Hand-over after the visit to a contract machining shop

They run their own lathes and mills on two shifts and want a six-axis robot arm beside each to load and unload parts. It comes on its own stand, with the control cabinet separate. They do their own repairs and pay for every hour of standstill. With their orders and the others in sight, we plan 300 arms a year.

What they need:
- 6 kg at 1.45 m reach, from the base's turning axis to the wrist centre. Gripper and part together have their centre of gravity up to 100 mm ahead of the mounting face and 50 mm off its axis.
- At least 300° of swing about the base. The three main axes run at 130°/s or more, the wrist axes at 200°/s or more.
- Repeatability of ±0.1 mm.
- The wrist and 400 mm of arm behind it must enter a machine door slot 200 mm wide.
- Their grippers have the ISO 9409-1-40-4-M6 pattern. Air and signals for the gripper must travel with the arm.
- The stand bolts to the floor within an 800 mm square. Arm and stand together weigh no more than 250 kg, the limit of their lifting truck.
- Coolant mist and chips: IP54.
- Single-phase 220 V, 2 kW.
- The arm stays where it is when power fails, and still knows its position after an eight-week shutdown.
- Their fitters change any motor on site with hand tools.

They will pay about €9,000 for arm and stand, without the cabinet.

On our side: we are machine builders with a machining and assembly shop. Tooling for the whole product must stay under €40,000, and we have no machine that grinds gear teeth.

# The design

**What six kilograms at full stretch asks**

The worst static case is the arm stretched out level. I estimate the links at 15.5 kg (upper arm), 16 kg (elbow), 7.5 kg (forearm) and 2.9 kg (wrist). About the shoulder axis J2 that gives (15.5 × 0.3 + 16 × 0.65 + 7.5 × 1.04 + 2.9 × 1.29 + 6 × 1.51) × 9.81 = about 350 N m. About the elbow axis J3, at its worst angle, the same masses give about 105 N m.

J2 gets a cycloidal reducer rated at 412 N m, with a 1.5 kW motor: 4.78 N m × 121 = 578 N m before losses. The next size down, which J3 uses, is rated at 167 N m, less than half of that static load. A balancing spring would allow a smaller unit, but it adds a wearing part to an arm whose owner pays for repairs, so I leave it out.

J1 carries no weight in its direction of turning. The stretched arm has about 50 kg m² about it, so 900 N m peak gives 18 rad/s², or full speed in about 0.15 s before the rotor's own inertia is counted.

**An upper arm on one side**

The links are 643 mm from J2 to J3, then 147 mm up and 628 mm along to the wrist centre. J2 stands 165 mm ahead of J1.

A forked upper arm would hold the elbow on both sides, but it needs a second bearing at each joint and two hubs in line. With the arm on one side, elbow, forearm and payload hang 116 mm from the J2 output face: 32 kg × 9.81 × 0.116 = 36 N m of tilt. J1's 900 N m peak adds up to as much at J2, and about a third of it at J3. The reducers' own main bearings allow 1,666 and 882 N m, so J2 and J3 need no others.

**A free centre for J1**

A motor in line with J1 would be simplest, but it fills the middle, and every cable would then sweep round the outside through 340°. I use a hollow reducer with a fixed steel tube through it, 42 mm in bore and 36 mm at its acetal-lined mouths. The 1 kW motor stands 84.75 mm beside the axis and drives through 24 and 89 teeth, 121:1 in all.

These two gears are ours, and we cannot grind them. Their place ahead of the reducer divides their play: 0.12 mm of play / 66.75 mm / 32.54 × 1,451 mm of reach is about 0.08 mm at the wrist. The reducer's own lost motion comes on top.

**A wrist for a 200 mm slot**

A J5 motor bolted straight to its reducer would make the wrist about 243 mm wide, even without a cover over the motor. I lay it across the forearm, 125 mm behind J5, and drive by a toothed belt. The wrist is then 168 mm over both covers.

J6 could be driven from behind through a bevel pair, but that means more fine gears. A 100 W motor inside the wrist body costs only 0.66 kg × 9.81 × 1.29 m = 8 N m at J2.

J4 to J6 use strain wave units, which are light: 1.4 kg at J4, against 5 kg for the J3 unit. J4's is hollow, with its motor beside it on a belt, so the wrist's four cables pass through a 23 mm sleeve. With the payload at its limits, J5 needs about 14 N m of its 18, and J6 6 × 9.81 × 0.05 = 2.9 N m of its 5.4.

**Castings to suit €40,000 of tooling**

Die casting would use up the tooling money on a few parts. Milling the upper arm from solid would start with about 55 kg of aluminium for a piece of about 9 kg, which the price does not allow. Sand casting suits 300 a year. It asks for 1.2° of draft, 2.5 mm of stock on machined faces, and cores that can be held and cleared.

Base and turret are iron: mass so near the J1 axis costs little torque, and iron is cheap. The links beyond J2 are aluminium A356 with walls of 6 to 8 mm. The stand is welded from S235 tube under a 12 mm plate. Sheet lids and foam gaskets are laser-cut, with no tools to pay for.

**Stopping the arm and keeping the mist out**

J1, J2 and J3 end on polyurethane pads just beyond their working ranges. I estimate blows of 175, 210 and 40 J at full speed and reach. J1's stop is a bar that rocks on a pin, because a fixed one would take its own width and that of both pads out of the swing. The pads do not keep the wrist off the turret and the stand. The controller does, with a keep-out zone round each.

Covers seal on foam, 1.5 mm thick and squeezed to 1 mm. The screws clamp through steel rings, so they stay tight while the foam ages. O-rings, the motors' own shaft seals and, at J1, a lip seal round the tube shut the grease rooms of J1 to J3.

**Cables that twist, and a harness that comes out**

Fourteen lines pass J1, gripper air and signals among them. Between their clips lies 0.75 m, so ±170° is 227° a metre. J4 twists the wrist's four by ±175° over about 0.56 m, or 313° a metre. The cables are rated for 360°.

J2 and J3 have motors in line and no free bore. Ten lines therefore leave the turret in a conduit, loop past the shoulder, run along the outside of the upper arm and enter the elbow. The loops can snag: the buyer must show us what stands near, for the keep-out zones to cover them. The arm harness unplugs under the hood and is changed whole. Air and signals end in ports on the elbow.

**Building and repairing it**

The base, J1 and turret are built as a column and set on the stand over two dowels. The J1 motor, shoulder drive, upper arm, elbow and forearm follow, then the arm harness, grease and covers.

The J1 to J5 motors come out behind screwed covers. Each brake leaves with its motor, so the arm must be propped first. The encoders' backup cells sit on a lid of their own, and one can be changed while the other holds the count.

**Check against the brief**

- Payload: met on estimated masses, at every joint; J4 carries at most J5's 14 N m, of its 28. Links to be weighed.
- Reach: met. J2 stops at 85°, so the wrist centre gets to 165 + 643 × sin 85° + 645 = 1,451 mm. An upper arm of 635 mm would end 7 mm short, at 1,443 mm. The flange lies 117 mm further out, but the brief counts to the wrist centre.
- Swing and speed: met, with 340° against 300°. At 3,000 rpm the main axes reach about 149°/s against 130, J4 and J5 225°/s, and J6 360°/s against 200.
- Repeatability: to be tested. J1's unground gears are the weak spot; if they break the ±0.1 mm, a gear shop must grind them.
- Door slot: met, 168 mm wide against 200, with more than 500 mm of forearm behind the wrist centre.
- Gripper pattern, air and signals: pattern met, four M6 on 40 mm. The last stretch from the elbow is the user's own hose and lead. The buyer must agree to that, or both lines must run on to the wrist.
- Floor space: met, 710 by 617 mm of the 800 square over feet and connectors, before the plugs are on.
- Mass: estimated at 206 kg, to be weighed.
- IP54: to be tested.
- Supply: 220 V motors. Their ratings add up to 3.85 kW, so the controller eases the acceleration before the cabinet draws 2 kW. That draw is to be measured.
- Holding without power: met. J2's brake gives 10 × 121 = 1,210 N m against 350, J3's 387 against 105, J4's 120 and J5's 0.32 × 80 = 26 against 14, and J6's 16 against 2.9.
- Eight-week shutdown: met on paper. One cell gives 1,600 mAh / 0.3 mA = 5,300 h against 1,344.
- Motor changes: met for J1 to J5, missed for J6 until a fitter has done it on a mock-up. Its plugs lie behind the wrist's side bearing and a bonded sleeve, where fingers do not reach. Each therefore has a pull loop, by which a wire hook draws it out through the sleeve's 25 mm bore once the cover and the rubber grip are off. Side by side, with their loops, they lie within 2 × √(10² + 6²) = 23.3 mm. The trial must also show that they can be plugged in again that way; if not, the wrist body needs a hatch to reach them.
- Price and tooling: not costed. Sand castings, iron low down, bought reducers with their own bearings and laser-cut lids serve both. Before release, both need founders' and suppliers' quotes.

Two more points stay open. The bearings of J4 to J6 must be checked for a blow against the J2 stop, and those of J2 and J3 for one against J1's. Reducer and motor sizes must be checked on the suppliers' drawings before patterns are made.

design.py (build123d, millimetres) builds the pieces and their assembly, and ends with product, the parts list, where each made piece names the folder of its shop programs. Its other words: bodies: what moves as one, the first standing still; joins: how the copies of a body hold; joints: a tree, each at 0 in the pose drawn; couples: gears, screws, belts and cables; cables: drawn only; order: each copy with the way it comes from, and how far; show: about six seconds of the product at work; stands: false if it is held, hung or bolted down; mounted: what a wall, door or bench holds; in_place: wound, tied or threaded where it sits; yearly: how many are made in a year; spec: the ratings, loads, sizes and flows of such a product; drives: what moves each axis; tools: tool points with their payload; unit: two parts of one bought reducer or screw. Part 1 of 4:

FILE: design.py
"""Six-axis industrial arm, 6 kg at 1.45 m, on its stand."""

import functools
import math
from typing import NamedTuple

from build123d import *


# ---- Axes. In each link's frame the arm points to -x, but in the upper arm's to +x and in the wrist body's to -z; J2, J3 and J5 run along y.
SHOULDER_X, SHOULDER_Z = -165, 430
UPPER_ARM = 643
FOREARM_RISE, FOREARM = 147, 628
FLANGE_Z = -117
J1_POSE, J2_POSE, J3_POSE, J5_POSE = 9.5, -47.7, 50.3, 90  # from: ahead, upright, square, straight
J2_RANGE, J3_RANGE = (-58, 85), (-92, 78)

# ---- Foundry and machine shop
DRAFT, POCKET_DRAFT = 1.2, 2
STOCK = 2.5  # on cast faces that are machined
LEAD_IN = 0.5
EDGE_BREAK, BEVEL = 0.5, 1  # on cut edges that a hand meets: milled, or what facing leaves of a cast slope
FIT = 0.04  # comes off each pilot
BEARING_PRESS = 0.02  # N7 seat of an outer ring that turns under its load
PIN_PRESS, LINER_PRESS = 0.02, 0.1
PITCH = {3: 0.5, 4: 0.7, 5: 0.8, 6: 1, 8: 1.25, 10: 1.5, 12: 1.75, 14: 2, 16: 1.5}
FINE_THREADS = (16,)
TAP_DRILL = {3: 2.5, 4: 3.3, 5: 4.2, 6: 5, 8: 6.8, 10: 8.5, 12: 10.2, 14: 12, 16: 14.5}
CLEARANCE = {3: 3.4, 4: 4.5, 5: 5.5, 6: 6.6, 8: 9, 10: 11, 12: 14, 14: 15.5}
HEAD = {3: 5.5, 4: 7, 5: 8.5, 6: 10, 8: 13, 10: 16, 12: 18, 14: 21}  # ISO 4762
HEX_KEY = {3: 2.5, 4: 3, 5: 4, 6: 5, 8: 6, 10: 8, 12: 10, 14: 12}
COUNTERBORE = {3: 6.5, 4: 8, 5: 10}
DRILL_POINT, LONG_DRILL_POINT, REAM_SHORT = 140, 118, 0.6  # a reamer stops so far short of its drill
GASKET, GASKET_FREE = 1, 1.5  # self-adhesive closed-cell foam, as squeezed and as cut
LIMITERS = {3: (3.2, 6), 4: (4.3, 8), 5: (5.3, 9)}  # steel rings in the gaskets, bonded to the covers: the screws clamp through them
CORD, GROOVE_DEPTH, GROOVE_WIDTH = 2, 1.5, 2.7  # O-rings


def polar(radius, angle):
    return radius * math.cos(math.radians(angle)), radius * math.sin(math.radians(angle))


def ring_of(count, d, start=0):
    return [polar(d / 2, start + 360 * k / count) for k in range(count)]


def swung(u, v, angle):
    return polar(u, angle)[0] - polar(v, angle)[1], polar(u, angle)[1] + polar(v, angle)[0]


def corners(u, v):
    return [(u, v), (-u, v), (-u, -v), (u, -v)]


def lean(height, angle=DRAFT):
    return abs(height) * math.tan(math.radians(angle))


def up(z, x=0, y=0):
    return Plane((x, y, z), (1, 0, 0), (0, 0, 1))


def down(z, x=0, y=0):
    return Plane((x, y, z), (1, 0, 0), (0, 0, -1))


def near(y, x=0, z=0):
    """Faces -y; its coordinates are x and z."""
    return Plane((x, y, z), (1, 0, 0), (0, -1, 0))


def far(y, x=0, z=0):
    """Faces +y; its coordinates are x and -z."""
    return Plane((x, y, z), (1, 0, 0), (0, 1, 0))


def rear(x, y=0, z=0):
    """Faces +x; its coordinates are y and z."""
    return Plane((x, y, z), (0, 1, 0), (1, 0, 0))


def front(x, y=0, z=0):
    """Faces -x; its coordinates are y and -z."""
    return Plane((x, y, z), (0, 1, 0), (-1, 0, 0))


def flipped(plane):
    return Plane(plane.origin, plane.x_dir, -plane.z_dir)


class Bolting(NamedTuple):
    """Socket screws in one joint face, whose z points to their heads. grip: from that face to the heads. through: the depth of a hole that is tapped right through."""
    size: int
    length: float
    grip: float
    face: Plane
    spots: list
    through: float = 0

    @property
    def thread_depth(self):
        return self.through or math.ceil(2 * (self.length - self.grip + 1.6 * PITCH[self.size])) / 2

    @property
    def drill_depth(self):
        return self.through or self.thread_depth + math.ceil(4 * PITCH[self.size]) / 2

    @property
    def in_cover(self):
        """The same holes in a cover, without the gasket under it."""
        return self._replace(grip=self.grip - GASKET)

    @property
    def heads(self):
        return [self.face.location * Pos(u, v, self.grip) for u, v in self.spots]

    @property
    def threads(self):
        return [{"male": False, "d": self.size, "pitch": PITCH[self.size], "from": list(self.face.from_local_coords((u, v, 0))),
                 "to": list(self.face.from_local_coords((u, v, -self.thread_depth)))} for u, v in self.spots]


class Pinning(NamedTuple):
    """Reamed holes in a face, whose z points out of the metal."""
    d: float
    depth: float
    face: Plane
    spots: list


class Reducer(NamedTuple):
    """A bought reducer with its main bearing. z = 0 is the seat of its case flange, and z points to the output."""
    flange_d: float
    flange: tuple  # from, to
    back_d: float
    back: float
    nose_d: float
    nose: float
    out_d: float
    out: float
    bore: float
    case_holes: tuple  # count, thread, circle, first angle
    out_holes: tuple

    def case_bolts(self, seat, length, grip=None):
        count, size, circle, start = self.case_holes
        return Bolting(size, length, grip or self.flange[1] - self.flange[0], seat if self.flange[1] else flipped(seat), ring_of(count, circle, start))

    def out_bolts(self, face, length, grip):
        count, size, circle, start = self.out_holes
        return Bolting(size, length, grip, face, ring_of(count, circle, start))


class Motor(NamedTuple):
    """A bought servo motor. z = 0 is its flange face, the shaft points to +z and the plugs to +y."""
    frame: float
    pilot: float
    circle: float
    screw: int
    screws: int
    flange: float
    shaft: float
    shaft_length: float
    key: float
    rotor: float
    stator: float
    brake: float
    encoder: float
    plug: float
    pilot_height: float

    def bolts(self, face, length, through=0):
        return Bolting(self.screw, length, self.flange, flipped(face), [(u, -v) for u, v in ring_of(self.screws, self.circle, 45)], through)

    @property
    def cap(self):
        return round(0.7 * self.frame) if self.frame > 40 else self.frame - 2

    @property
    def plugs(self):
        """Middles of the power and brake plug, and of the encoder plug."""
        return [(0, (self.frame + self.plug) / 2, -self.stator - self.brake / 3), (0, (self.cap + self.plug) / 2, -self.stator - self.brake - self.encoder / 3)]


RV50C = Reducer(222, (0, 26), 182, 20, 182, 42, 140, 48, 57, (8, 10, 202, 22.5), (9, 10, 112, 0))
RV40E = Reducer(190, (0, 16), 160, 42, 158, 28, 135, 34, 40, (16, 8, 175, 11.25), (6, 14, 90, 0))
RV20E = Reducer(145, (0, 14), 122, 35, 120, 24, 100, 30, 32, (16, 6, 133, 11.25), (6, 10, 66, 0))
WAVE25 = Reducer(110, (0, 10), 90, 26, 92, 13, 76, 17, 38.2, (12, 4, 102, 15), (8, 5, 60, 22.5))
WAVE20 = Reducer(90, (-7, 0), 50, 10, 72, 14, 50, 18, 20.2, (8, 4, 81, 22.5), (8, 4, 36, 22.5))
WAVE14 = Reducer(73, (0, 6), 38, 3, 56, 30, 31, 32, 35.1, (6, 4, 65, 0), (8, 3, 17, 22.5))
J1_MOTOR = Motor(80, 70, 90, 6, 4, 8, 19, 35, 6, 46, 100, 36, 26, 14, 3)
J2_MOTOR = Motor(130, 110, 145, 8, 4, 12, 22, 55, 6, 70, 110, 40, 30, 16, 5)
J3_MOTOR = J1_MOTOR._replace(stator=84)
J4_MOTOR = Motor(60, 50, 70, 4, 4, 6.5, 14, 30, 5, 34, 68, 30, 21, 11, 3)
WRIST_MOTOR = Motor(40, 30, 46, 4, 2, 5, 8, 25, 3, 22, 54, 24, 19, 11, 2.5)
J6_MOTOR = WRIST_MOTOR._replace(plug=4)  # two low sockets side by side: it passes the wrist body's bore with no lead on it
J6_SOCKETS, J6_PLUG_LENGTH = [(11, -60), (9, -71)], 16  # power with brake, and encoder: across, z
PULL_LOOP = (4.5, 5, 13, 2, 1.5)  # on the side of each J6 plug: how far it stands out, from, to, thick, width of its band
MOTOR_COLLAR, MOTOR_SEAT = 4, (85, 20)  # seat: across, corner radius
PILOT_RING_AT = -8  # the O-ring on each RV case
FACE_RING, MOTOR_RING = {1: 70, 2: 56, 3: 48}, {1: 74, 2: 114, 3: 74, 6: 34}  # bores of the O-rings under RV outputs and under motors, all inside the screw circles
KEYWAY_DEPTH = {3: 1.4, 5: 2.3, 6: 2.8}  # DIN 6885, in the hub
PLUG_WASHER, PLUG_SEAT = (8.2, 14, 1), 16  # copper, DIN 7603 A, on a spot face
GREASE_PLUG = Bolting(8, 12, PLUG_WASHER[2], Plane.XY, [])  # its head comes tight on the washer, with its tip still in the wall

# ---- End stops and zeros
# Each stop presses a block of polyurethane, 65 Shore D, by about a third. At full speed and reach, with their rotors, J1 brings 175 J, J2 210 J with its fall, and J3 40 J.
STOP_PAD, SHOULDER_PAD, ELBOW_PAD, PAD_CORNER = (20, 30, 36), (25, 36, 40), (14, 16, 23), 3  # across the blow, along it, long
OVERRUN, STOP_SPREAD = 3, 30  # degrees: from the end of the range of J2 or J3 to the pad; from the middle of the J3 stop to a lug that touches it
ZERO_PIN = 5  # J1 to J3 are at zero when one gauge pin enters both links; J4 to J6, when a gauge bridges their holes

# ---- Harness
AIR, SIGNALS = (7, 0), (7, 1)  # the tool's two lines; the others are (joint, 0) for power with brake, and (joint, 1) for the encoder
CABLE_D = {(joint, which): 5.5 for joint in range(1, 8) for which in (0, 1)} | {(1, 0): 8.5, (2, 0): 9.5, (3, 0): 7.5, (4, 0): 6.5, AIR: 6}
HARNESS_CLIP, BRACKET_THICK, BRACKET_WIDTH, BRACKET_BEND = (28.5, 15, 2, 24), 4, 22, 4  # clip: bore, width, band, screw to loop
CLIP_SCREW = Bolting(5, 6, HARNESS_CLIP[2], Plane.XY, [(0, 0)], BRACKET_THICK)
USER_THREAD, USER_LENGTH = 16, 8  # M16 x 1.5: unions of the air line, and the socket for the tool's signals

# ---- Stand
STAND, STAND_HEIGHT, STAND_TOP = 600, 230, 12
LEG, RAIL_HEIGHT, TUBE_WALL, TUBE_CORNER = 50, 40, 3, 4
PAD_LENGTH, PAD_WIDTH, PAD_THICK, PAD_HOLE, PAD_OUT = 110, 60, 8, 14, 25
VENT = 4
LEG_AT = (STAND - LEG) / 2
LEG_LENGTH, RAIL_LENGTH = STAND_HEIGHT - STAND_TOP - PAD_THICK, STAND - 2 * LEG

# ---- Base; z = 0 is the underside of its foot
FOOT, FOOT_CUT, FOOT_THICK, FOOT_SEAT, FOOT_SPOT = 400, 60, 18, 15.5, 28
FOOT_NEAR, FOOT_FAR = 132, 174
FOOT_DOWEL, FOOT_DOWEL_LENGTH, FOOT_DOWELS = 8, 24, [(-160, 100), (160, 100)]
DOWEL_HOLE, DOWEL_TRAVEL = 8.02, 3  # the foot has a hole for the first dowel, and for the second a slot that points at it
BASE_PARTING, BASE_R, BASE_TOP, BASE_WALL = 10, 176, 210, 9
RIB_X, RIB_HALF, RIB_TOP = -182, 20, 209
J1_ZERO_AT = (-171, 0)
BASE_ZERO = Pinning(ZERO_PIN, 10, up(BASE_TOP), [J1_ZERO_AT])
BOX_X, BOX_HALF, BOX_TOP, BOX_WINDOW, BOX_BLEND = 268, 80, 208, (122, 160), 10
DECK_Z, DECK_UNDER, DECK_BOSS_R, DECK_RECESS = 120, 100, 80, 4
DECK_PLUGS = Bolting(10, 10, 0, up(DECK_Z - DECK_RECESS), ring_of(4, 280, 45), 12)  # shut the holes that hold the base on the mill
FLOOR_SEAT, FLOOR_DEPTH, FLOOR_THICK = 344, 8, 2.5  # the lid under the base
FLOOR_BOLTS = Bolting(4, 10, GASKET + FLOOR_THICK, down(FLOOR_DEPTH), ring_of(6, 328, 30))
FOOT_WASHER = (13, 24, 2.5)
FOOT_BOLTS = Bolting(12, 30, FOOT_SEAT + FOOT_WASHER[2], up(0), corners(FOOT_NEAR, FOOT_FAR), STAND_TOP)
J1_OUT_BOLTS = RV50C.out_bolts(down(DECK_Z), 35, DECK_Z - DECK_UNDER)
TUBE_D, TUBE_BORE, TUBE_TOP, TUBE_FLANGE = 48, 42, 242, (80, 5)  # J1 cable tube
TUBE_LINER = (36, 43, 10, 47, 5)  # in each mouth: bore, seat, its length, collar, its height
LINER_BARB, BARB_GROOVE = (0.3, 2, 0.5), (44, 3, 0.2)  # round each liner's tip: height, ramp, land; in the tube: across, wide, end play
BARB_DEPTH = TUBE_LINER[2] - sum(LINER_BARB[1:]) - BARB_GROOVE[2]  # from a mouth to its groove
BARB_GROOVES = [(z, z + BARB_GROOVE[1]) for z in (DECK_UNDER - TUBE_FLANGE[1] + BARB_DEPTH, TUBE_TOP - BARB_DEPTH - BARB_GROOVE[1])]
TUBE_RING_Z = 110
TUBE_BOLTS = Bolting(5, 12, TUBE_FLANGE[1], down(DECK_UNDER), ring_of(4, 66, 45))
# The old grease of J1 gathers in a sump round the tube, and leaves by a passage in a rib of the deck
DRAIN_ANGLE, DRAIN_Z, DRAIN_D, DRAIN_RIB, DRAIN_SUMP, DRAIN_PORT = 100, 110, 12.5, (26, 24), (66, 3), (6, 30)  # sump: across, deep; port: across, radius
J1_DRAIN_PLUG = Bolting(16, 10, 0, Plane((*polar(BASE_R - 1, DRAIN_ANGLE), DRAIN_Z), (0, 0, 1), (*polar(1, DRAIN_ANGLE), 0)), [(0, 0)])
DRAIN_LENGTH = BASE_R - 2 - DRAIN_PORT[1]
# The J1 stop is a bar that rocks on a pin between two pads, in a pocket of the box
STOP_X, STOP_BAR, STOP_BAR_Z, STOP_PIN, STOP_PIN_Z, STOP_PRELOAD = 196, 25, (134, 231), (12, 45), 148, 0.5
STOP_POCKET, STOP_SLOT = (STOP_BAR + 1, STOP_BAR + 2 * (STOP_PAD[1] - STOP_PRELOAD), STOP_PAD[2], 6), (STOP_BAR + 1, 60, 78, 10)  # along x, along y, deep, corner
STOP_BOSS_X = 220
STOP_PIN_HOLE = Pinning(STOP_PIN[0] - PIN_PRESS, STOP_PIN[1] + 2, rear(STOP_BOSS_X), [(0, STOP_PIN_Z)])

# ---- Connector plate, on the back of the base's box
PLATE_Z, PLATE_SIZE, PLATE_THICK = 109, (148, 190), 5
PLATE_BOLTS = Bolting(5, 12, GASKET + PLATE_THICK, rear(BOX_X, 0, PLATE_Z), [(u, v) for u in (-68, 68) for v in (-86, 0, 86)])
PLATE_INSIDE, PLATE_OUTSIDE = front(BOX_X + GASKET, 0, PLATE_Z), rear(BOX_X + GASKET + PLATE_THICK, 0, PLATE_Z)
SOCKETS, SOCKET_WINDOW, SOCKET_FLANGE, SOCKET_INSERT = [(-32, 18), (32, 18)], (35, 86), (44, 114, 4), 24  # heavy-duty connector, size 16 B
SOCKET_HOLES = corners(16, 51.5)
SOCKET_SEAL, SOCKET_GROOVE = (3, 1.25), (3.6, 1)  # the housing's own gasket and its groove: wide, high
SOCKET_BOLTS = Bolting(4, 8, SOCKET_FLANGE[2], PLATE_OUTSIDE, [(a + u, b + v) for a, b in SOCKETS for u, v in SOCKET_HOLES], PLATE_THICK)
AIR_INLET = Bolting(USER_THREAD, USER_LENGTH, 0, PLATE_OUTSIDE, [(30, -59)], PLATE_THICK)
EARTH_BOLT = Bolting(5, 6, 1, PLATE_INSIDE, [(0, -72)], PLATE_THICK)
BASE_EARTH_BOLT = EARTH_BOLT._replace(face=Plane((STOP_BOSS_X, -36, 160), (0, -1, 0), (1, 0, 0)), spots=[(0, 0)], through=0)
BASE_BRACKET = (76, 122, 130)  # between the connectors: underside of the leg, top of the foot, length of the leg
BASE_BRACKET_BOLTS = Bolting(5, 8, BRACKET_THICK, PLATE_INSIDE, [(0, PLATE_Z - z) for z in (97, 114)], PLATE_THICK)
BASE_CLIP_BOLT = CLIP_SCREW._replace(face=Plane((PLATE_INSIDE.origin.X - BASE_BRACKET[2] + 9, 0, BASE_BRACKET[0]), (1, 0, 0), (0, 0, -1)))

# ---- Battery lid, on the far side of the box. It carries the cells and their board, so that the connector plate stays shut when they are changed
LID_FACE, LID_SIZE, LID_THICK, LID_WINDOW = Plane((220, 84, 102), (0, 0, 1), (0, 1, 0)), (156, 70), 8, (122, 48)
LID_BOLTS = Bolting(5, 16, GASKET + LID_THICK, LID_FACE, corners(70, 27))
LID_INSIDE = flipped(LID_FACE.offset(GASKET))
CELL_D, CELL_LENGTH, CELL_AT = 14.5, 33.5, (29, 4)  # ER14335
CELL_PAD, CELL_SEAT = (28, 20, 3), 2  # foam under the cells, and its thickness as squeezed
CLIP_HEIGHT = CELL_SEAT + CELL_D
CLIP_THICK, CLIP_WIDTH, CLIP_INSIDE, CLIP_LENGTH, CLIP_BEND = 1, 20, 30, 58, 1
CLIP_BOLTS = Bolting(3, 5, CLIP_THICK, LID_INSIDE, [(CELL_AT[0] + u, CELL_AT[1]) for u in (-24, 24)])
BOARD, BOARD_AT, BOARD_HOLES, SPACER = (52, 34, 1.6), (-30, 0), corners(21.5, 12.5), (3.2, 6, 6)
BOARD_BOLTS = Bolting(3, 12, SPACER[2] + BOARD[2], LID_INSIDE, [(BOARD_AT[0] + u, BOARD_AT[1] + v) for u, v in BOARD_HOLES])

# ---- Turret; z as on the base
TURRET_R, TURRET_UNDER, TURRET_DECK, TURRET_WALL = 180, 215, 231, 9
NECK_R, NECK_HALF, NECK_CORNER, NECK_TOP = 156, 96, 36, 330
NECK_RIDGE = NECK_TOP + 4  # as cast, on the parting
LUG_X, LUG_HALF = -210, 12
# The parked arm is hoisted by slings of 1.5 m or more on three M10 swivel rings, one on the turret and two on the upper arm. Its centre of gravity lies inside their triangle, and under it.
EYE_PAD, EYE_SEAT = (40, 22), 30  # wide, and how far beyond the hole it ends
EYE_HOLES = Bolting(10, 17, 0, up(250), [(0, -145)])
TURRET_ZERO = Pinning(ZERO_PIN, 22, down(TURRET_UNDER - 2), [J1_ZERO_AT])
J1_SEAT, J1_RING_R, J1_PILOT = down(DECK_Z + RV50C.out), 120, RV50C.back_d + 0.1
J1_CASE_BOLTS = RV50C.case_bolts(J1_SEAT, 40)
MODULE, WHEEL_TEETH, PINION_TEETH, BACKLASH = 1.5, 89, 24, 0.06
GEAR_CENTRES = MODULE * (WHEEL_TEETH + PINION_TEETH) / 2
WHEEL_Z, WHEEL_WIDTH, WHEEL_HUB, CHAMBER_TOP = 198, 14, (66, 18), 216
J1_BEARING, J1_SEAL = (60, 78, 10), (TUBE_D, 62, 8)  # 6812 and lip seal
J1_SEAL_Z, J1_BOSS_TOP = CHAMBER_TOP + J1_BEARING[2] + 0.5, 240
WHEEL_BOLTS = Bolting(5, 16, 8.5, up(WHEEL_Z), ring_of(6, 80), 8)
J1_MOTOR_FACE, PINION_ROOM = Plane((GEAR_CENTRES, 0, 233), (-1, 0, 0), (0, 0, -1)), 48
J1_MOTOR_BOLTS = J1_MOTOR.bolts(J1_MOTOR_FACE, 16)
PINION_LENGTH, PINION_WIDTH, PINION_HUB, END_WASHER = 31.5, 16, 31, (5.5, 26, 2.5)
J1_PLUG = GREASE_PLUG._replace(face=up(J1_MOTOR_FACE.origin.Z), spots=[(48, -60), (-34, 62)], through=J1_MOTOR_FACE.origin.Z - CHAMBER_TOP)  # grease in, and air out
TURRET_FLOOR, TURRET_CLIP_Z = J1_MOTOR_FACE.origin.Z + STOCK, 257
TURRET_CLIP_BOLT = CLIP_SCREW._replace(face=Plane((-HARNESS_CLIP[0] / 2 - HARNESS_CLIP[2], -HARNESS_CLIP[3], TURRET_CLIP_Z), (0, 0, -1), (1, 0, 0)))  # over the J1 tube
TURRET_BRACKET = (-45, (-76, -44), TURRET_CLIP_Z - 8)  # x of its toe; y of its foot; z where it widens to the clip
PANEL_Z, PANEL_END, PANEL_CORNER = 360, (39, 25), 10  # the bracket's top, where the base harness and the arm harness are plugged together
PANEL_ROWS, PANEL_FIRST, PANEL_PITCH = {6: [(3, 0), (4, 0), (5, 0), (6, 0), SIGNALS], 26: [(3, 1), (4, 1), (5, 1), (6, 1), AIR]}, -64, 19  # x of each row; y
PANEL = {line: (x, PANEL_FIRST + k * PANEL_PITCH) for x, row in PANEL_ROWS.items() for k, line in enumerate(row)}
COUPLINGS = {"power": (16, 44), "encoder": (13, 40), "signal": (14, 40)}  # hole, mated length
COUPLED = {line: "signal" if line == SIGNALS else ("power", "encoder")[line[1]] for line in PANEL if line != AIR}
PANEL_UNION = Bolting(USER_THREAD, USER_LENGTH, 0, up(PANEL_Z), [PANEL[AIR]], BRACKET_THICK)
TURRET_BRACKET_BOLTS = Bolting(5, 12, BRACKET_THICK, up(TURRET_FLOOR), [(-35, -52), (-35, -68)])
BARREL_R, BARREL_END, SHOULDER_SEAM, DROP_END = 107, 110, -98, 78
DROP = [(SHOULDER_X, SHOULDER_Z, BARREL_R), (SHOULDER_X + BARREL_R - 55, 310, 55)]  # the barrel runs down into the neck
J2_SEAT, J2_PILOT_LENGTH, J2_MOTOR_WALL = far(82, SHOULDER_X, SHOULDER_Z), 24, 16
J2_MOTOR_FACE, J2_MOTOR_SPOT = far(14, SHOULDER_X, SHOULDER_Z), 172
J2_CASE_BOLTS = RV40E.case_bolts(J2_SEAT, 30)
J2_MOTOR_BOLTS = J2_MOTOR.bolts(J2_MOTOR_FACE, 20)
J2_PLUG = GREASE_PLUG._replace(face=flipped(J2_MOTOR_FACE), spots=[(0, 76)], through=J2_MOTOR_WALL)
J2_MARK, J2_ZERO_AT = (181.5, (12, 36), 26), (111.5, 180)  # pad on the barrel: angle, (high, wide), long; its hole: radius, angle
BARREL_ZERO = Pinning(ZERO_PIN, 10, far(BARREL_END - 2, SHOULDER_X, SHOULDER_Z), [polar(J2_ZERO_AT[0], -J2_ZERO_AT[1])])
FITTING_HOLE, FITTING_RING, FITTING_PAD = 40, 45, (60, 60)  # under each conduit fitting: a hole that passes the plugs, its O-ring, its seat
FITTING_FLANGE, FITTING_D, FITTING_BORE, FITTING_THROAT, FITTING_LENGTH = (56, 56), 44, 32, 29, 34
LAY = {(3, 0): (0, 0), **dict(zip([AIR, SIGNALS, (5, 0), (6, 0), (5, 1), (4, 0), (4, 1), (6, 1), (3, 1)], ring_of(9, 21)))}  # the arm harness in the conduit and its seals
CABLE_SEAL, CABLE_SEAL_Z = (33.4, 10), 2  # across, long; over the fitting's seat
TURRET_FITTING = Bolting(5, 16, 5, far(99, 0, 288), corners(22, 22), 12)

# ---- Covers on the turret
COVER_WALL, COVER_BOSS, SPOT_FACE = 5, 20, 10
SCREW_BOSS = 18  # in the turret each runs on as a rib to a thick wall, which feeds it as it freezes
SCALLOP, WIDE_SCALLOP = 13, 18  # flutes at the screws: of the elbow cover, and of the turret's two
SHOULDER_COVER = [(SHOULDER_SEAM, 2), (-144, 8), (-186, 37)]  # y, and how far inside the barrel's outline
SHOULDER_BOLTS = Bolting(5, 20, 10, near(SHOULDER_SEAM, SHOULDER_X, SHOULDER_Z), [polar(97, 183), polar(97, 62), (52, -165)])
HOOD_FRONT, HOOD_TOP, HOOD_SLOPE, HOOD_CHAMFER, HOOD_EDGE, HOOD_BLEND = -55, 478, 20, 26, 9, (12, 8)  # HOOD_TOP: over J1
HOOD_BOLTS = Bolting(5, 40, 30, up(NECK_TOP), [(42, -88), (42, 88), (148, 0)])

# ---- Upper arm; x runs from J2 to J3
ARM_PARTING, ARM_WALL, ARM_CHAMFER, ARM_EDGE = 136, 8, 15, 6
ARM_ROWS = [(20, 101, 118, 191), (105, 92, 118, 182), (190, 82, 116, 171), (275, 76, 112, 163), (360, 73, 108, 159),
            (445, 72, 103, 158), (530, 73, 98, 159), (UPPER_ARM - 20, 75, 94, 161)]  # x, half width, inner and outer y
ARM_CORE_ENDS = (20, 88, 118, 188), (UPPER_ARM - 20, 64, 94, 160)  # the hollow narrows into the hubs


class Hub(NamedTuple):
    x: float
    r: float
    inner: float
    outer: float
    recess: float
    floor: float
    mouth: float
    chamfer: float
    lugs: tuple  # the angle and the height of each
    lug: tuple  # wide, long, corner radius


SHOULDER_HUB = Hub(0, 106, 112, 195, 116, 132, 136, 8, ((88, 14), (305, 33)), (38, SHOULDER_PAD[2], 2))
ELBOW_HUB = Hub(UPPER_ARM, 80, 90, 166, 94, 108, 96, 15, ((80, 11),), (42, 50, 4))
# The J2 stop is a horn on the turret with a pad in a pocket on each side. The tall lug covers its pad; the low one meets a steel shoe that covers the other
J2_TOUCH = {-1: SHOULDER_HUB.lugs[0][0] + 90 + J2_RANGE[1] + OVERRUN, 1: SHOULDER_HUB.lugs[1][0] + 90 + J2_RANGE[0] - OVERRUN}  # where each lug stands then
SHOE_THICK, SHOE_BEVEL = 20, 17
J2_PAD_R = {-1: 113.5, 1: 124.5}
HORN_SEAT = {side: SHOULDER_HUB.lug[0] / 2 + SHOULDER_PAD[1] + SHOE_THICK * (side < 0) for side in (-1, 1)}  # from the middle of the lug
HORN_POCKET, HORN_LIP, HORN_TIE = (29, 12, 5), 6, (302, (14, 44))  # pocket: wide, deep, corner radius; tie to the barrel: angle, (high, wide)
HORN_FLOOR = SHOULDER_HUB.inner + 2
HORN_END = HORN_FLOOR + SHOULDER_PAD[2]
J3_ZERO_AT = (85.5, 88.5)
ARM_ZEROS = [Pinning(ZERO_PIN, hub.lug[1], near(hub.inner + 2, hub.x), [polar(r, angle)]) for hub, r, angle in ((SHOULDER_HUB, J2_ZERO_AT[0], J2_ZERO_AT[1] - 90), (ELBOW_HUB, *J3_ZERO_AT))]
ZERO_MOUTHS = [mouth for pins in ARM_ZEROS for u, v in pins.spots for mouth in ((pins.face, (u, v)), (flipped(pins.face.offset(-pins.depth)), (u, -v)))]  # the gauge pin passes right through
ARM_EYES = [Bolting(10, 20, 0, far(y, x, 40), [(0, 0)]) for x, y in ((160, 180), (390, 163))]  # for the hoist rings
ARM_EYE_BOSS = (32, 31)  # across, deep
CAP_RIM, CAP_THICK = 15, 3
HUB_WASHERS = {14: (15, 28, 2.5), 10: (10.5, 20, 2)}  # hardened: they spread the preload on the aluminium
J2_OUT_BOLTS = RV40E.out_bolts(far(SHOULDER_HUB.recess), 35, SHOULDER_HUB.floor - SHOULDER_HUB.recess + HUB_WASHERS[14][2])
J3_OUT_BOLTS = RV20E.out_bolts(far(ELBOW_HUB.recess, UPPER_ARM), 30, ELBOW_HUB.floor - ELBOW_HUB.recess + HUB_WASHERS[10][2])
CAP_BOLTS = {hub: Bolting(4, 10, CAP_THICK, far(hub.outer, hub.x), ring_of(4, hub.mouth + CAP_RIM, 45)) for hub in (SHOULDER_HUB, ELBOW_HUB)}
SUMP_D, SUMP_DEPTH, SUMP_BOSS = 44, 6, 4  # grease room behind each reducer, and the height of its plugs' seats over the floor
DRAIN_PLUGS = {hub: GREASE_PLUG._replace(face=far(hub.floor + SUMP_BOSS, hub.x), spots=[(0, -11), (0, 11)], through=hub.floor + SUMP_BOSS - hub.recess - SUMP_DEPTH) for hub in (SHOULDER_HUB, ELBOW_HUB)}
J3_LUG, J3_LUG_SIZE, J3_LUG_LENGTH = 184, (12, 34), 38  # on the elbow housing: angle, (high, wide), long
J3_STOP = J3_LUG - 90 + J3_RANGE[0] - OVERRUN - STOP_SPREAD  # the angle of a steel block on the arm, between the elbow's two lugs
J3_TOUCH = {side: J3_STOP + side * STOP_SPREAD for side in (-1, 1)}
J3_LUGS = (J3_LUG, J3_TOUCH[-1] - OVERRUN + 90 - J3_RANGE[1])
BLOCK_R, BLOCK_BAR, BLOCK_SEAT, J3_PAD_R = 95, (20, 25), J3_LUG_SIZE[1] / 2 + ELBOW_PAD[1], 89
BLOCK_LENGTH = 2 * (BLOCK_R * polar(1, STOP_SPREAD)[1] - BLOCK_SEAT) / polar(1, STOP_SPREAD)[0]
BLOCK_HOLES = Bolting(8, 40, BLOCK_BAR[1], Plane.XY, [(0, -8), (0, 8)])
BLOCK_WAY_R = 110  # an arch in the far corner of the elbow box, where the block passes
BLOCK_BOLTS = BLOCK_HOLES._replace(face=Plane(near(ELBOW_HUB.inner, UPPER_ARM).location * Rot(0, 0, J3_STOP) * Pos(BLOCK_R, 0)))
CONDUIT_D = 34.5  # nominal size 29
CLAMP_X, CLAMP_Y, CLAMP_Z, CLAMP_RISE, CLAMP_HOLES = (280, 340), 168, -14, 22, 28
CLAMP_BOSS = 16
CLAMP_BOLTS = Bolting(5, 12, 5, far(CLAMP_Y, 0, CLAMP_Z), [(x, v) for x in CLAMP_X for v in (-CLAMP_HOLES, CLAMP_HOLES)])

# ---- Elbow housing; the origin is on J3
ELBOW_R, ELBOW_END, ELBOW_SEAM, ELBOW_WALL = 82, 88, -85, 6
ELBOW_NECK, ELBOW_NECK_FRONT, NECK_BLEND = (-72, 50), -92, 8
NOSE_X, NOSE_R, NOSE_BLEND, HOUSING_REAR = -98, 63, 5, 114
HOUSING_HALF, HOUSING_HIGH, HOUSING_CHAMFER = (72, 87), 64, 12  # half widths at front and rear
TOP_PADS, TOP_PAD_SIZE, TOP_PAD_Z = (-38, 72), (26, 60), 229
J4_MARK_Z, J4_ZERO_Y = TOP_PAD_Z - 10, 16
ELBOW_ZEROS = [Pinning(ZERO_PIN, 10, far(ELBOW_END - 2), [polar(J3_ZERO_AT[0], -90 - J3_ZERO_AT[1])]), Pinning(ZERO_PIN, 6, up(J4_MARK_Z), [(NOSE_X + 22, J4_ZERO_Y)])]
TOP_PAD_HOLES = Bolting(8, 12, 0, up(TOP_PAD_Z), [(x, y) for x in TOP_PADS for y in (-20, 20)])
J3_SEAT, J3_PILOT_LENGTH, J3_MOTOR_WALL = far(64), 20, 16
J3_MOTOR_FACE = Plane((0, 8, 0), (-1, 0, 0), (0, 1, 0))
J3_CASE_BOLTS = RV20E.case_bolts(J3_SEAT, 25)
J3_MOTOR_BOLTS = J3_MOTOR.bolts(J3_MOTOR_FACE, 16)
J3_PLUG = GREASE_PLUG._replace(face=near(J3_MOTOR_FACE.origin.Y), spots=[(-52, 0), (52, 0)], through=J3_MOTOR_WALL)  # grease in and out
ELBOW_COVER = [(ELBOW_SEAM, 80), (-150, 77), (-160, 69)]  # y, radius
ELBOW_BOLTS = Bolting(5, 50, 40, near(ELBOW_SEAM), ring_of(3, 144, 180))
ELBOW_FITTING = TURRET_FITTING._replace(face=far(86, 30, FOREARM_RISE), through=14)
ELBOW_SEAL_TURN = 105  # degrees in its fitting: as the harness lies when it is not twisted
USER_PORTS, USER_BOSS = Bolting(USER_THREAD, USER_LENGTH, 0, far(88, 86, FOREARM_RISE), [(0, -20), (0, 20)], 12), 28  # air and signals, in the far wall
REAR_COVER_THICK, REAR_CHAMFER = 8, 2
REAR_BOLTS = Bolting(5, 12, GASKET + 3, rear(HOUSING_REAR, 0, FOREARM_RISE), corners(72, 50))
J4_SEAT, J4_PILOT_LENGTH = front(-84, 0, FOREARM_RISE), 14
J4_CASE_BOLTS = WAVE25.case_bolts(J4_SEAT, 20)._replace(through=J4_PILOT_LENGTH)
J4_INPUT = (38, 29, 46)  # hollow shaft: outside, bore, how far behind the seat it ends

# ---- Belt stages of J4 and J5: 5M, 9 wide
BELT_PITCH, BELT_WIDTH, BELT_BACK, BELT_LINE = 5, 9, 1.6, 0.57
BELT_GROOVE = (2.2, 1.6, 7, 0.5)  # HTD 5M (ISO 13050): deep, radius at the bottom, angle of the flanks, radius at the tips
SMALL_TEETH, J4_TEETH, PULLEY_WIDTH, PULLEY_FLANGE = 20, 32, 12, 35
J4_MOTOR_AT, J5_CENTRES = (-39, -20), 125  # y and z from J4; belts of 220 and 350
J4_PULLEY_WIDTH, J4_PULLEY_RECESS, J4_PULLEY_BORE = 13, 4, 27.5
J4_PULLEY_FACE = rear(J4_SEAT.origin.X + J4_INPUT[2], 0, FOREARM_RISE)
J4_PULLEY_BOLTS = Bolting(3, 16, J4_PULLEY_WIDTH - J4_PULLEY_RECESS, Plane.XY, ring_of(6, 33.5))
MOTOR_PLATE, MOTOR_PLATE_SLOTS, SLOT_TRAVEL, PULLEY_AT = (72, 40, 4), corners(11, 30), 5, 12
J4_MOTOR_FACE = Plane((-17, J4_MOTOR_AT[0], FOREARM_RISE + J4_MOTOR_AT[1]), (0, 0, 1), (-1, 0, 0))
J4_PLATE_OUTLINE = [(-31, -30, 9), (46, -30, 8), (73, 2, 6), (73, 17, 6), (30, 30, 8), (-14, 30, 6), (-14, 59, 6), (-32, 59, 6)]  # in the motor's frame, as are its slots
J4_PLATE_SLOTS, J4_PLATE_THICK, J4_LEDGE = [(38, -21), (63, 9), (-23, 51)], 4, 14
J4_PLATE_BOLTS = Bolting(4, 12, J4_PLATE_THICK, rear(J4_MOTOR_FACE.origin.X - J4_PLATE_THICK, 0, FOREARM_RISE), [(J4_MOTOR_AT[0] + v, J4_MOTOR_AT[1] + u) for u, v in J4_PLATE_SLOTS])
J4_MOTOR_BOLTS = J4_MOTOR.bolts(Plane.XY, 10, J4_PLATE_THICK)

# ---- Forearm; the origin is the wrist centre
FOREARM_FACE, FOREARM_FLANGE, FOREARM_SEAT_R, TUBE_R, FOREARM_WALL = 515, 12, 50.5, 46.5, 6
J4_FLANGE_THICK, J4_SPIGOT, J4_RECESS = 14, (84, 3), 2
SLEEVE_D, SLEEVE_BORE, SLEEVE_LENGTH, SLEEVE_BOND = 26, 23, 93, 0.08
FOREARM_BOLTS = Bolting(5, 20, FOREARM_FLANGE, front(FOREARM_FACE), ring_of(12, 111), J4_FLANGE_THICK)
J4_OUT_BOLTS = WAVE25.out_bolts(front(FOREARM_FACE + J4_FLANGE_THICK - J4_RECESS), 16, 8)
WRIST_R, CHEEK_HALF, CHEEK_END, CHEEK_FACE, CHEEK_RIM = 56, 48, 180, 60, 10
FORK_GAP, FORK_CROTCH, POCKET_FLOOR = 38.5, 88, 52
BULGE_R, BULGE_X, BULGE_END = 59, 222, 252
SCOOP_X, SCOOP_FLOOR, SCOOP_R = 207, 54, 14  # the hollow in each flank, behind the cover
WRIST_COVER_FLANGE, WRIST_COVER_TOP, WRIST_COVER_SLOPE, WRIST_COVER_WALL = 7, 23, 13, 4
WRIST_COVER_CORNER, WRIST_COVER_RAMP = 6, 8  # at its rear end: the flange's corners, and how much longer the slope is
WRIST_COVER_SPOTS = [(-51, 0), (104, 43), (104, -43)]
WRIST_COVER_BOLTS = [Bolting(3, 10, GASKET + 3.5, side(y), WRIST_COVER_SPOTS) for side, y in ((near, -CHEEK_FACE), (far, CHEEK_FACE))]
J5_SEAT = far(-POCKET_FLOOR)
J5_CASE_BOLTS = WAVE20.case_bolts(J5_SEAT, 10, 3)
J5_MOTOR_FACE = Plane((J5_CENTRES, -POCKET_FLOOR, 0), (0, 0, -1), (0, -1, 0))
J5_PLATE_BOLTS = Bolting(4, 10, MOTOR_PLATE[2], near(-POCKET_FLOOR, J5_CENTRES), MOTOR_PLATE_SLOTS)
J5_BEARING, TRUNNION_PILOT, TRUNNION_FLANGE, TRUNNION_BORE = (40, 52, 7), 56, (80, 5), 33  # 6808
WRIST_CLIP, WRIST_PLUG_D, WRIST_PLUG_AT = (11, 10, 1.5, 14), 11, (80, 7.5)  # the J6 leads end in two plugs under the far cover
WRIST_PLUG_LENGTHS = (42, 34)  # power and encoder: of different series, which do not mate with each other
WRIST_CLIP_BOLT = Bolting(4, 8, WRIST_CLIP[2], far(POCKET_FLOOR), [(90, side * (WRIST_PLUG_AT[1] + WRIST_CLIP[3])) for side in (-1, 1)])
TRUNNION_FLOAT = 1.5  # the reducer locates the wrist body; the bearing slides on its journal
FOREARM_ZEROS = [Pinning(ZERO_PIN, 8, up(NOSE_R), [(FOREARM_FACE - FOREARM_FLANGE / 2, J4_ZERO_Y)]), Pinning(ZERO_PIN, 5, down(-WRIST_R), [(0, -48)])]
TRUNNION_BOLTS = Bolting(4, 12, TRUNNION_FLANGE[1], far(POCKET_FLOOR), ring_of(4, 68, 45))

# ---- Wrist body; the origin is the wrist centre, and the flange faces -z
BODY_HALF, BODY_END, BODY_CHAMFER, BODY_WALL, BODY_BLEND = (43, 36), 69, 8, 7, 12
BODY_RECESS, BODY_SEAT, BODY_SEAT_D, BEARING_FLOOR, J5_BEARING_Y = 2, -26, 46, 28, 29
J5_SLEEVE, J5_SLEEVE_WEB, J5_GRIP, J6_LEAD_D = (28, 25, 48), 1.5, (26.8, 8), 4  # sleeve: outside, bore, y of its end; its rubber grip: across, long
TRUNNION_LINER = (29, TRUNNION_BORE, POCKET_FLOOR + TRUNNION_FLANGE[1] - J5_BEARING_Y, 40, 3)  # as the J1 tube's
J5_OUT_BOLTS = WAVE20.out_bolts(far(-BODY_HALF[1] + BODY_RECESS), 16, 8)
ADAPTER_THICK, ADAPTER_SPIGOT = 4, (54, 4)
J6_SEAT = down(-BODY_END - ADAPTER_THICK)
J6_MOTOR_FACE = Plane((0, 0, -BODY_END + ADAPTER_SPIGOT[1]), (-1, 0, 0), (0, 0, -1))
J6_CASE_BOLTS = WAVE14.case_bolts(down(-BODY_END), 20, ADAPTER_THICK + WAVE14.flange[1])
SMALL_MOTOR_BOLTS = WRIST_MOTOR.bolts(Plane.XY, 10, MOTOR_PLATE[2])
J6_MOTOR_BOLTS = J6_MOTOR.bolts(J6_MOTOR_FACE, 12, ADAPTER_THICK + ADAPTER_SPIGOT[1])
J6_CASE_RING = 53  # bore of the O-ring between the adapter and the reducer's flange
J6_HUB, J6_CAM, CUP_WALL = 16, (5.5, 12), 0.4  # wave generator: its hub across, its bearing from the motor's face; wall of the flexspline
J6_SET_SCREWS = [Bolting(3, 3, 0, face, [(0, 0)], 4) for face in (front(-J6_MOTOR.shaft / 2 + 0.01 - 3, 0, 16), far(J6_MOTOR.shaft / 2 - 0.01 + 3, 0, 21))]
BODY_ZEROS = [Pinning(ZERO_PIN, 6, rear(WRIST_R - 0.5), [(24, 0)]), Pinning(ZERO_PIN, 6, down(-BODY_END), [(36, -29)])]
TOOL_D, TOOL_THICK, TOOL_RECESS, TOOL_PIN, TOOL_CIRCLE = 50, 12, (25, 9.5), 6, 40  # ISO 9409-1-40-4-M6; 6.5 of the recess stay free over the screw heads
TOOL_SPIGOT = (11, 3.5)  # centres the flange in the reducer's output
TOOL_HOLES = Bolting(6, 6, 0, down(FLANGE_Z), ring_of(4, TOOL_CIRCLE, 45))
TOOL_PIN_HOLE = Pinning(TOOL_PIN, 7, down(FLANGE_Z), [(TOOL_CIRCLE / 2, 0)])
J6_OUT_BOLTS = WAVE14.out_bolts(J6_SEAT.offset(WAVE14.out), 8, TOOL_THICK - TOOL_RECESS[1])


# ==== Features. Each works on the part or sketch that is being built.
CUT, KEEP = Mode.SUBTRACT, Mode.INTERSECT
ON_FACE = (Align.CENTER, Align.CENTER, Align.MIN)


def polygon(points):
    """A face through (u, v) or (u, v, corner radius)."""
    with BuildSketch() as sketch:
        Polygon(*[p[:2] for p in points], align=None)
        for u, v, radius in (p for p in points if len(p) > 2):
            fillet(sketch.vertices().sort_by_distance((u, v, 0))[0], radius)
    return sketch.face()


def band(circles, inset=0):
    """The face inside a band laid anticlockwise round (u, v, radius); a negative radius bends it the other way."""
    circles = [(Vector(u, v), radius - inset) for u, v, radius in circles]
    normals = []
    for (a, ra), (b, rb) in zip(circles, circles[1:] + circles[:1]):
        normals.append(math.degrees(math.atan2((b - a).Y, (b - a).X) - math.acos((ra - rb) / (b - a).length)))
    with BuildSketch() as sketch:
        with BuildLine():
            for k, (centre, radius) in enumerate(circles):
                start, end = normals[k - 1], normals[k]
                sweep = (end - start) % 360 - 360 * (radius < 0)
                ThreePointArc(*(centre + polar(radius, start + sweep * share) for share in (0, 0.5, 1)))
                following, size = circles[(k + 1) % len(circles)]
                Line(centre + polar(radius, end), following + polar(size, end))
        make_face()
    return sketch.face()


def rounded(u0, u1, v0, v1, radius):
    """Corner circles of a rectangle, for band()."""
    return [(u1 - radius, v1 - radius, radius), (u0 + radius, v1 - radius, radius), (u0 + radius, v0 + radius, radius), (u1 - radius, v0 + radius, radius)]


def centred(size, radius):
    return rounded(-size[0] / 2, size[0] / 2, -size[1] / 2, size[1] / 2, radius)


def spin(plane, profile, mode=Mode.ADD):
    """Revolves (radius, height) about the plane's z."""
    revolve(Plane(plane.origin, plane.x_dir, -plane.y_dir) * polygon(profile), Axis(plane.origin, plane.z_dir), mode=mode)


def prism(plane, face, start, end, mode=Mode.ADD):
    extrude(plane.offset(start) * face, end - start, dir=plane.z_dir, mode=mode)


def tapered(plane, outline, steps, mode=Mode.ADD):
    """Straight walls through (height, inset); outline: circles for band(), or a function of the inset."""
    shape = outline if callable(outline) else functools.partial(band, outline)
    loft([plane.offset(height) * shape(inset) for height, inset in steps], ruled=True, mode=mode)


def drafted(plane, outline, start, end, mode=Mode.ADD, inset=0):
    """A prism that narrows with the draft away from the plane, which is the parting."""
    tapered(plane, outline, [(h, inset + lean(h)) for h in ((start, 0, end) if start < 0 < end else (start, end))], mode)


def pegs(plane, d, start, end, spots=((0, 0),), mode=Mode.ADD):
    with Locations([plane.location * Pos(u, v, start) for u, v in spots]):
        Cylinder(d / 2, end - start, align=ON_FACE, mode=mode)


def cones(plane, d, height, spots=((0, 0),), mode=Mode.ADD, angle=POCKET_DRAFT):
    """Bosses on the plane, d across there, that narrow with the angle."""
    with Locations([plane.location * Pos(u, v) for u, v in spots]):
        Cone(d / 2, d / 2 - lean(height, angle), height, align=ON_FACE, mode=mode)


def skim(face, d, spots=((0, 0),), height=3 * STOCK):
    """Machines a round seat down to the face."""
    pegs(face, d, 0, height, spots, CUT)


def bore(mouth, d, depth):
    """A machined bore with its lead-in; the mouth's z points out of it."""
    spin(mouth, [(0, -depth), (d / 2, -depth), (d / 2, -LEAD_IN), (d / 2 + LEAD_IN, 0), (0, 0)], CUT)


def tap(bolts):
    r, drill = bolts.size / 2, TAP_DRILL[bolts.size] / 2
    if bolts.through:
        return pegs(bolts.face, bolts.size, -bolts.through, 0, bolts.spots, CUT)
    point = drill / math.tan(math.radians(DRILL_POINT / 2))
    with BuildPart() as hole:
        spin(Plane.XY, [(0, 0), (r, 0), (r, -bolts.thread_depth), (drill, -bolts.thread_depth), (drill, -bolts.drill_depth), (0, -bolts.drill_depth - point)])
    with Locations([bolts.face.location * Pos(u, v) for u, v in bolts.spots]):
        add(hole.part, mode=CUT)


def drill(face, d, depth, spots=((0, 0),), point=DRILL_POINT):
    """Blind holes that end in the drill's point."""
    with BuildPart() as hole:
        spin(Plane.XY, [(0, 1), (d / 2, 1), (d / 2, -depth), (0, -depth - d / 2 / math.tan(math.radians(point / 2)))])
    with Locations([face.location * Pos(u, v) for u, v in spots]):
        add(hole.part, mode=CUT)


def ream(*sets):
    for pins in sets:
        drill(pins.face, pins.d - 0.2, pins.depth + REAM_SHORT, pins.spots)
        pegs(pins.face, pins.d, -pins.depth, 1, pins.spots, CUT)


def clear(bolts, sunk=0):
    """Clearance holes from the joint face to the heads, and counterbores above them."""
    pegs(bolts.face, CLEARANCE[bolts.size], 0, bolts.grip, bolts.spots, CUT)
    if sunk:
        pegs(bolts.face, COUNTERBORE[bolts.size], bolts.grip, bolts.grip + sunk, bolts.spots, CUT)

def ring_groove(face, ring):
    """For an O-ring of that bore, in a face."""
    a, b = (ring + CORD - GROOVE_WIDTH) / 2, (ring + CORD + GROOVE_WIDTH) / 2
    spin(face, [(a, 0), (a, -GROOVE_DEPTH), (b, -GROOVE_DEPTH), (b, 0)], CUT)


def grease_ports(plugs):
    skim(plugs.face, PLUG_SEAT, plugs.spots)
    tap(plugs)


def fitting_pad(bolts, start, end, mode=Mode.ADD):
    """Narrows from start to end."""
    tapered(bolts.face, centred(FITTING_PAD, 8), [(start, -lean(end - start, POCKET_DRAFT)), (end, 0)], mode)


def fitting_seat(bolts):
    prism(bolts.face, band(centred(FITTING_PAD, 8), -1), 0, STOCK, CUT)
    bore(bolts.face, FITTING_HOLE, bolts.through)
    tap(bolts)


def keyway(plane, shaft, key, start, end):
    prism(plane, polygon([(0, -key / 2), (shaft / 2 + KEYWAY_DEPTH[key], -key / 2), (shaft / 2 + KEYWAY_DEPTH[key], key / 2), (0, key / 2)]), start, end, CUT)


def edges_on(part, plane):
    return [e for e in part.edges() if all(abs(plane.to_local_coords(e @ t).Z) < 0.01 for t in (0, 0.3, 0.5, 1))]


def flat_at(part, face, spot=(0, 0)):
    """The flat in that plane whose middle is nearest to the spot."""
    flats = [f for f in part.faces().filter_by(face) if abs(face.to_local_coords(f.center()).Z) < 0.01]
    return min(flats, key=lambda f: (f.center() - face.from_local_coords(spot)).length)


def break_rims(*flats):
    chamfer([edge for flat in flats for edge in flat.outer_wire().edges()], EDGE_BREAK)


def countersink(face, d, spots):
    """Breaks the mouths of holes that stay open."""
    cones(face.offset(-EDGE_BREAK - 1), d - 2, EDGE_BREAK + 2, spots, CUT, -45)


def gear_face(teeth):
    """Involute teeth, 20 degrees, with the first on +x."""
    pitch = MODULE * teeth / 2
    base, root, tip = pitch * math.cos(math.radians(20)), pitch - 1.25 * MODULE, pitch + MODULE
    roll = lambda r: math.degrees(math.tan(a := math.acos(base / r)) - a)
    half = lambda r: 90 / teeth - math.degrees(BACKLASH / 2 / pitch) + roll(pitch) - roll(max(r, base))
    foot = max(root, base)
    with BuildLine() as tooth:
        for side in (-1, 1):
            ThreePointArc(*(polar(r, side * half(r)) for r in (foot, pitch, tip)))
            if root < base:
                Line(polar(root, side * half(root)), polar(base, side * half(base)))
        ThreePointArc(*(polar(tip, side * half(tip)) for side in (-1, 0, 1)))
        ThreePointArc(polar(root, half(root)), polar(root, 180 / teeth), polar(root, 360 / teeth - half(root)))
    return Face(Wire([Rot(0, 0, 360 * k / teeth) * edge for k in range(teeth) for edge in tooth.edges()]))


def pulley_r(teeth):
    return round(teeth * BELT_PITCH / 2 / math.pi - BELT_LINE, 2)


def pulley_face(teeth):
    (depth, bottom, flank, tip), r = BELT_GROOVE, pulley_r(teeth)
    groove = band([(r - depth + bottom, 0, bottom), (r + bottom, 0, bottom + polar(depth, flank)[1])])
    with BuildSketch() as sketch:
        Circle(r)
        with PolarLocations(0, teeth):
            add(groove, mode=CUT)
        fillet([v for v in sketch.vertices() if math.hypot(v.X, v.Y) > r - 0.01], tip)
    return sketch.face()


def lug_outline(centre, radius, angle, size, corner=4):
    """Corner circles of a pad that stands on a barrel at that angle."""
    high, wide = size
    return [(*map(sum, zip(centre, swung(u, v, angle))), r) for u, v, r in rounded(radius - 8, radius + high, -wide / 2, wide / 2, corner)]


def beside_stop(touch, side, u, v):
    """A place u along the middle line of the lug that touches that side of a stop, and v from that line towards the stop."""
    return swung(u, -side * v, touch[side])


# ==== Castings. Each has an outside and a core as they are poured, with stock; make_...() then machines it.
def foot_outline():
    a, b = FOOT / 2 - 8, FOOT / 2 - FOOT_CUT - 3
    return [(u, v, 8) for u, v in [(a, b), (b, a), (-b, a), (-a, b), (-a, -b), (-b, -a), (b, -a), (a, -b)]]


def dowel_slot():
    x, y = FOOT_DOWELS[1]
    return [(x + side * DOWEL_TRAVEL / 2, y, DOWEL_HOLE / 2) for side in (-1, 1)]


def stop_pocket(sizes):
    along, across, _, corner = sizes
    return rounded(STOP_X - along / 2, STOP_X + along / 2, -across / 2, across / 2, corner)


def drain_rib(mode, end):
    wide, high = DRAIN_RIB
    top = [(high / 2, wide / 2 - 1, 4), (-high / 2, wide / 2 + 1, 4)]
    prism(J1_DRAIN_PLUG.face, polygon(top + [(u, -v, r) for u, v, r in reversed(top)]), DECK_BOSS_R - BASE_R - 6, end, mode)


def box_outline(inset=0):
    """The connector box, seen from behind."""
    low, high = BOX_HALF - inset, BOX_HALF - inset - lean(BOX_TOP - BASE_PARTING)
    return polygon([(-low, BASE_PARTING + inset), (low, BASE_PARTING + inset), (high, BOX_TOP - inset, 6), (-high, BOX_TOP - inset, 6)])


def box_blend(side, inset):
    """Fills the corner between the barrel and the box, seen from above."""
    barrel, wall = BASE_R - inset - 0.05, BOX_HALF - inset - 0.25
    centre = Vector(math.sqrt((barrel + BOX_BLEND) ** 2 - (wall + BOX_BLEND) ** 2), side * (wall + BOX_BLEND))
    on_barrel, on_box = centre.normalized() * barrel, Vector(centre.X, side * wall)
    with BuildSketch() as blend:
        with BuildLine():
            RadiusArc(on_barrel, on_box, -side * BOX_BLEND)
            Polyline(on_box, (on_barrel.X - 2, side * (wall - 2)), on_barrel)
        make_face()
    return blend.face()


@functools.cache
def base_outside():
    top_r, inner_r = BASE_R - lean(BASE_TOP - FOOT_THICK), BASE_R - BASE_WALL - lean(BASE_TOP - FOOT_THICK)
    well = DECK_Z - DECK_RECESS
    with BuildPart() as box:
        prism(rear(0), box_outline(), BASE_R - 30, BOX_X + STOCK)
        chamfer([e for e in edges_on(box, rear(BOX_X + STOCK)) if e.center().Z > FOOT_THICK], STOCK + BEVEL)
    with BuildPart() as base:
        drafted(up(BASE_PARTING), foot_outline(), -BASE_PARTING - STOCK, FOOT_THICK - BASE_PARTING)
        fillet(edges_on(base, up(FOOT_THICK)), 3)
        spin(Plane.XY, [(0, BASE_PARTING), (BASE_R + 10, BASE_PARTING), (BASE_R + 10, FOOT_THICK), (BASE_R, FOOT_THICK, 8), (top_r, BASE_TOP, 2), (0, BASE_TOP)])
        drafted(up(BASE_PARTING), rounded(RIB_X, -BASE_R + 20, -RIB_HALF, RIB_HALF, 7), 0, RIB_TOP - BASE_PARTING)
        add(box.part)
        tapered(LID_FACE, centred(LID_SIZE, 6), [(-BASE_WALL - 2, -BEVEL), (-BEVEL, -BEVEL), (STOCK, STOCK)])
        for side in (-1, 1):
            tapered(Plane.XY, functools.partial(box_blend, side), [(z, lean(z - FOOT_THICK)) for z in (FOOT_THICK - 1, BOX_TOP - 7)])
        spin(Plane.XY, [(0, DECK_Z + DECK_RECESS + STOCK), (DECK_BOSS_R, DECK_Z + DECK_RECESS + STOCK), (DECK_BOSS_R + 3, well, 4), (inner_r - lean(BASE_TOP - well, POCKET_DRAFT), well, 8),
                        (inner_r, BASE_TOP + 1), (0, BASE_TOP + 1)], CUT)  # the well for the reducer
        drain_rib(Mode.ADD, -8)
    return base.part


@functools.cache
def base_core():
    """The room under the deck and in the box."""
    inner_r, ceiling = BASE_R - BASE_WALL, DECK_UNDER + 4
    with BuildPart() as box:
        prism(rear(0), box_outline(BASE_WALL), 100, BOX_X - 16)
        pegs(Plane.XY, 2 * BASE_R - 4, ceiling - 8, BASE_TOP, mode=CUT)
        boss = [(STOP_POCKET[1] / 2 + BASE_WALL, BOX_TOP), (STOP_POCKET[1] / 2 + BASE_WALL, STOP_PIN_Z, 8), (STOP_SLOT[1] / 2 + BASE_WALL, BOX_TOP - STOP_SLOT[2] - BASE_WALL, 8)]
        prism(rear(0), polygon(boss + [(-u, *more) for u, *more in reversed(boss)]), 100, STOP_BOSS_X, CUT)
    with BuildPart() as core:
        spin(Plane.XY, [(0, -STOCK), (inner_r, -STOCK), (inner_r - lean(ceiling, POCKET_DRAFT), ceiling, 8), (DECK_BOSS_R, ceiling, 3), (DECK_BOSS_R - 4, DECK_UNDER - STOCK), (0, DECK_UNDER - STOCK)])
        pegs(FLOOR_BOLTS.face, 14, -15, STOCK, FLOOR_BOLTS.spots, CUT)
        drain_rib(CUT, 0)
        pegs(Plane.XY, TUBE_D - 2 * STOCK, 50, DECK_Z + DECK_RECESS + STOCK)
        add(box.part)
        prism(rear(0, 0, PLATE_Z), band(centred(BOX_WINDOW, 10)), BOX_X - 18, BOX_X + STOCK)
        prism(LID_FACE, band(centred(LID_WINDOW, 6)), -2 * BASE_WALL - 2, STOCK)
    return core.part


def make_base():
    with BuildPart() as base:
        add(base_outside())
        add(base_core(), mode=CUT)
        skim(down(0), 2 * FOOT)
        bore(down(0), FLOOR_SEAT, FLOOR_DEPTH)
        skim(PLATE_BOLTS.face, 2 * BOX_TOP)
        prism(LID_FACE, band(centred(LID_SIZE, 6), -1), 0, STOCK, CUT)
        skim(down(DECK_UNDER), 2 * DECK_BOSS_R + 30)
        skim(up(DECK_Z + DECK_RECESS), 2 * DECK_BOSS_R + 6)
        bore(up(DECK_Z + DECK_RECESS), RV50C.out_d, DECK_RECESS)
        ring_groove(up(DECK_Z), FACE_RING[1])
        bore(down(DECK_UNDER), TUBE_D, DECK_Z - DECK_UNDER)
        holes = FOOT_BOLTS.spots + corners(FOOT_FAR, FOOT_NEAR)
        skim(up(FOOT_SEAT), FOOT_SPOT, holes)
        chamfer(base.edges(Select.NEW).group_by(Axis.Z)[-1], EDGE_BREAK)
        pegs(Plane.XY, CLEARANCE[12], 0, FOOT_THICK, holes, CUT)
        chamfer(base.edges(Select.NEW).group_by(Axis.Z)[-1], EDGE_BREAK)
        pegs(Plane.XY, DOWEL_HOLE, 0, FOOT_THICK + 2, FOOT_DOWELS[:1], CUT)
        prism(Plane.XY, band(dowel_slot()), 0, FOOT_THICK + 2, CUT)
        for pocket in (STOP_POCKET, STOP_SLOT):
            prism(up(BOX_TOP), band(stop_pocket(pocket)), -pocket[2], 0, CUT)
        chamfer(flat_at(base, up(BOX_TOP, STOP_X)).inner_wires()[0].edges(), EDGE_BREAK)
        ream(STOP_PIN_HOLE, BASE_ZERO)
        skim(up(DECK_Z - DRAIN_SUMP[1]), DRAIN_SUMP[0])
        drill(up(DECK_Z), DRAIN_PORT[0], DECK_Z - DRAIN_Z, [polar(DRAIN_PORT[1], DRAIN_ANGLE)])
        drill(J1_DRAIN_PLUG.face, DRAIN_D, DRAIN_LENGTH, point=LONG_DRILL_POINT)
        clear(J1_OUT_BOLTS)
        for bolts in (TUBE_BOLTS, PLATE_BOLTS, FLOOR_BOLTS, DECK_PLUGS, BASE_EARTH_BOLT, J1_DRAIN_PLUG, LID_BOLTS):
            tap(bolts)
    return base.part


def neck_plan(inset=0, start=None):
    """The turret's neck from above; with start, only what lies behind that x."""
    with BuildSketch() as plan:
        Circle(NECK_R - inset)
        Rectangle(2 * NECK_R, 2 * (NECK_HALF - inset), mode=KEEP)
        fillet([v for v in plan.vertices() if abs(v.Y) > 1], NECK_CORNER - inset)
        if start:
            with Locations((start + inset, 0)):
                Rectangle(2 * NECK_R, 2 * NECK_R, align=(Align.MIN, Align.CENTER), mode=KEEP)
            fillet(plan.vertices().group_by(Axis.X)[0], 14 - inset)
    return plan.face()


def turret_mark():
    return lug_outline((SHOULDER_X, SHOULDER_Z), BARREL_R - 2, *J2_MARK[:2])
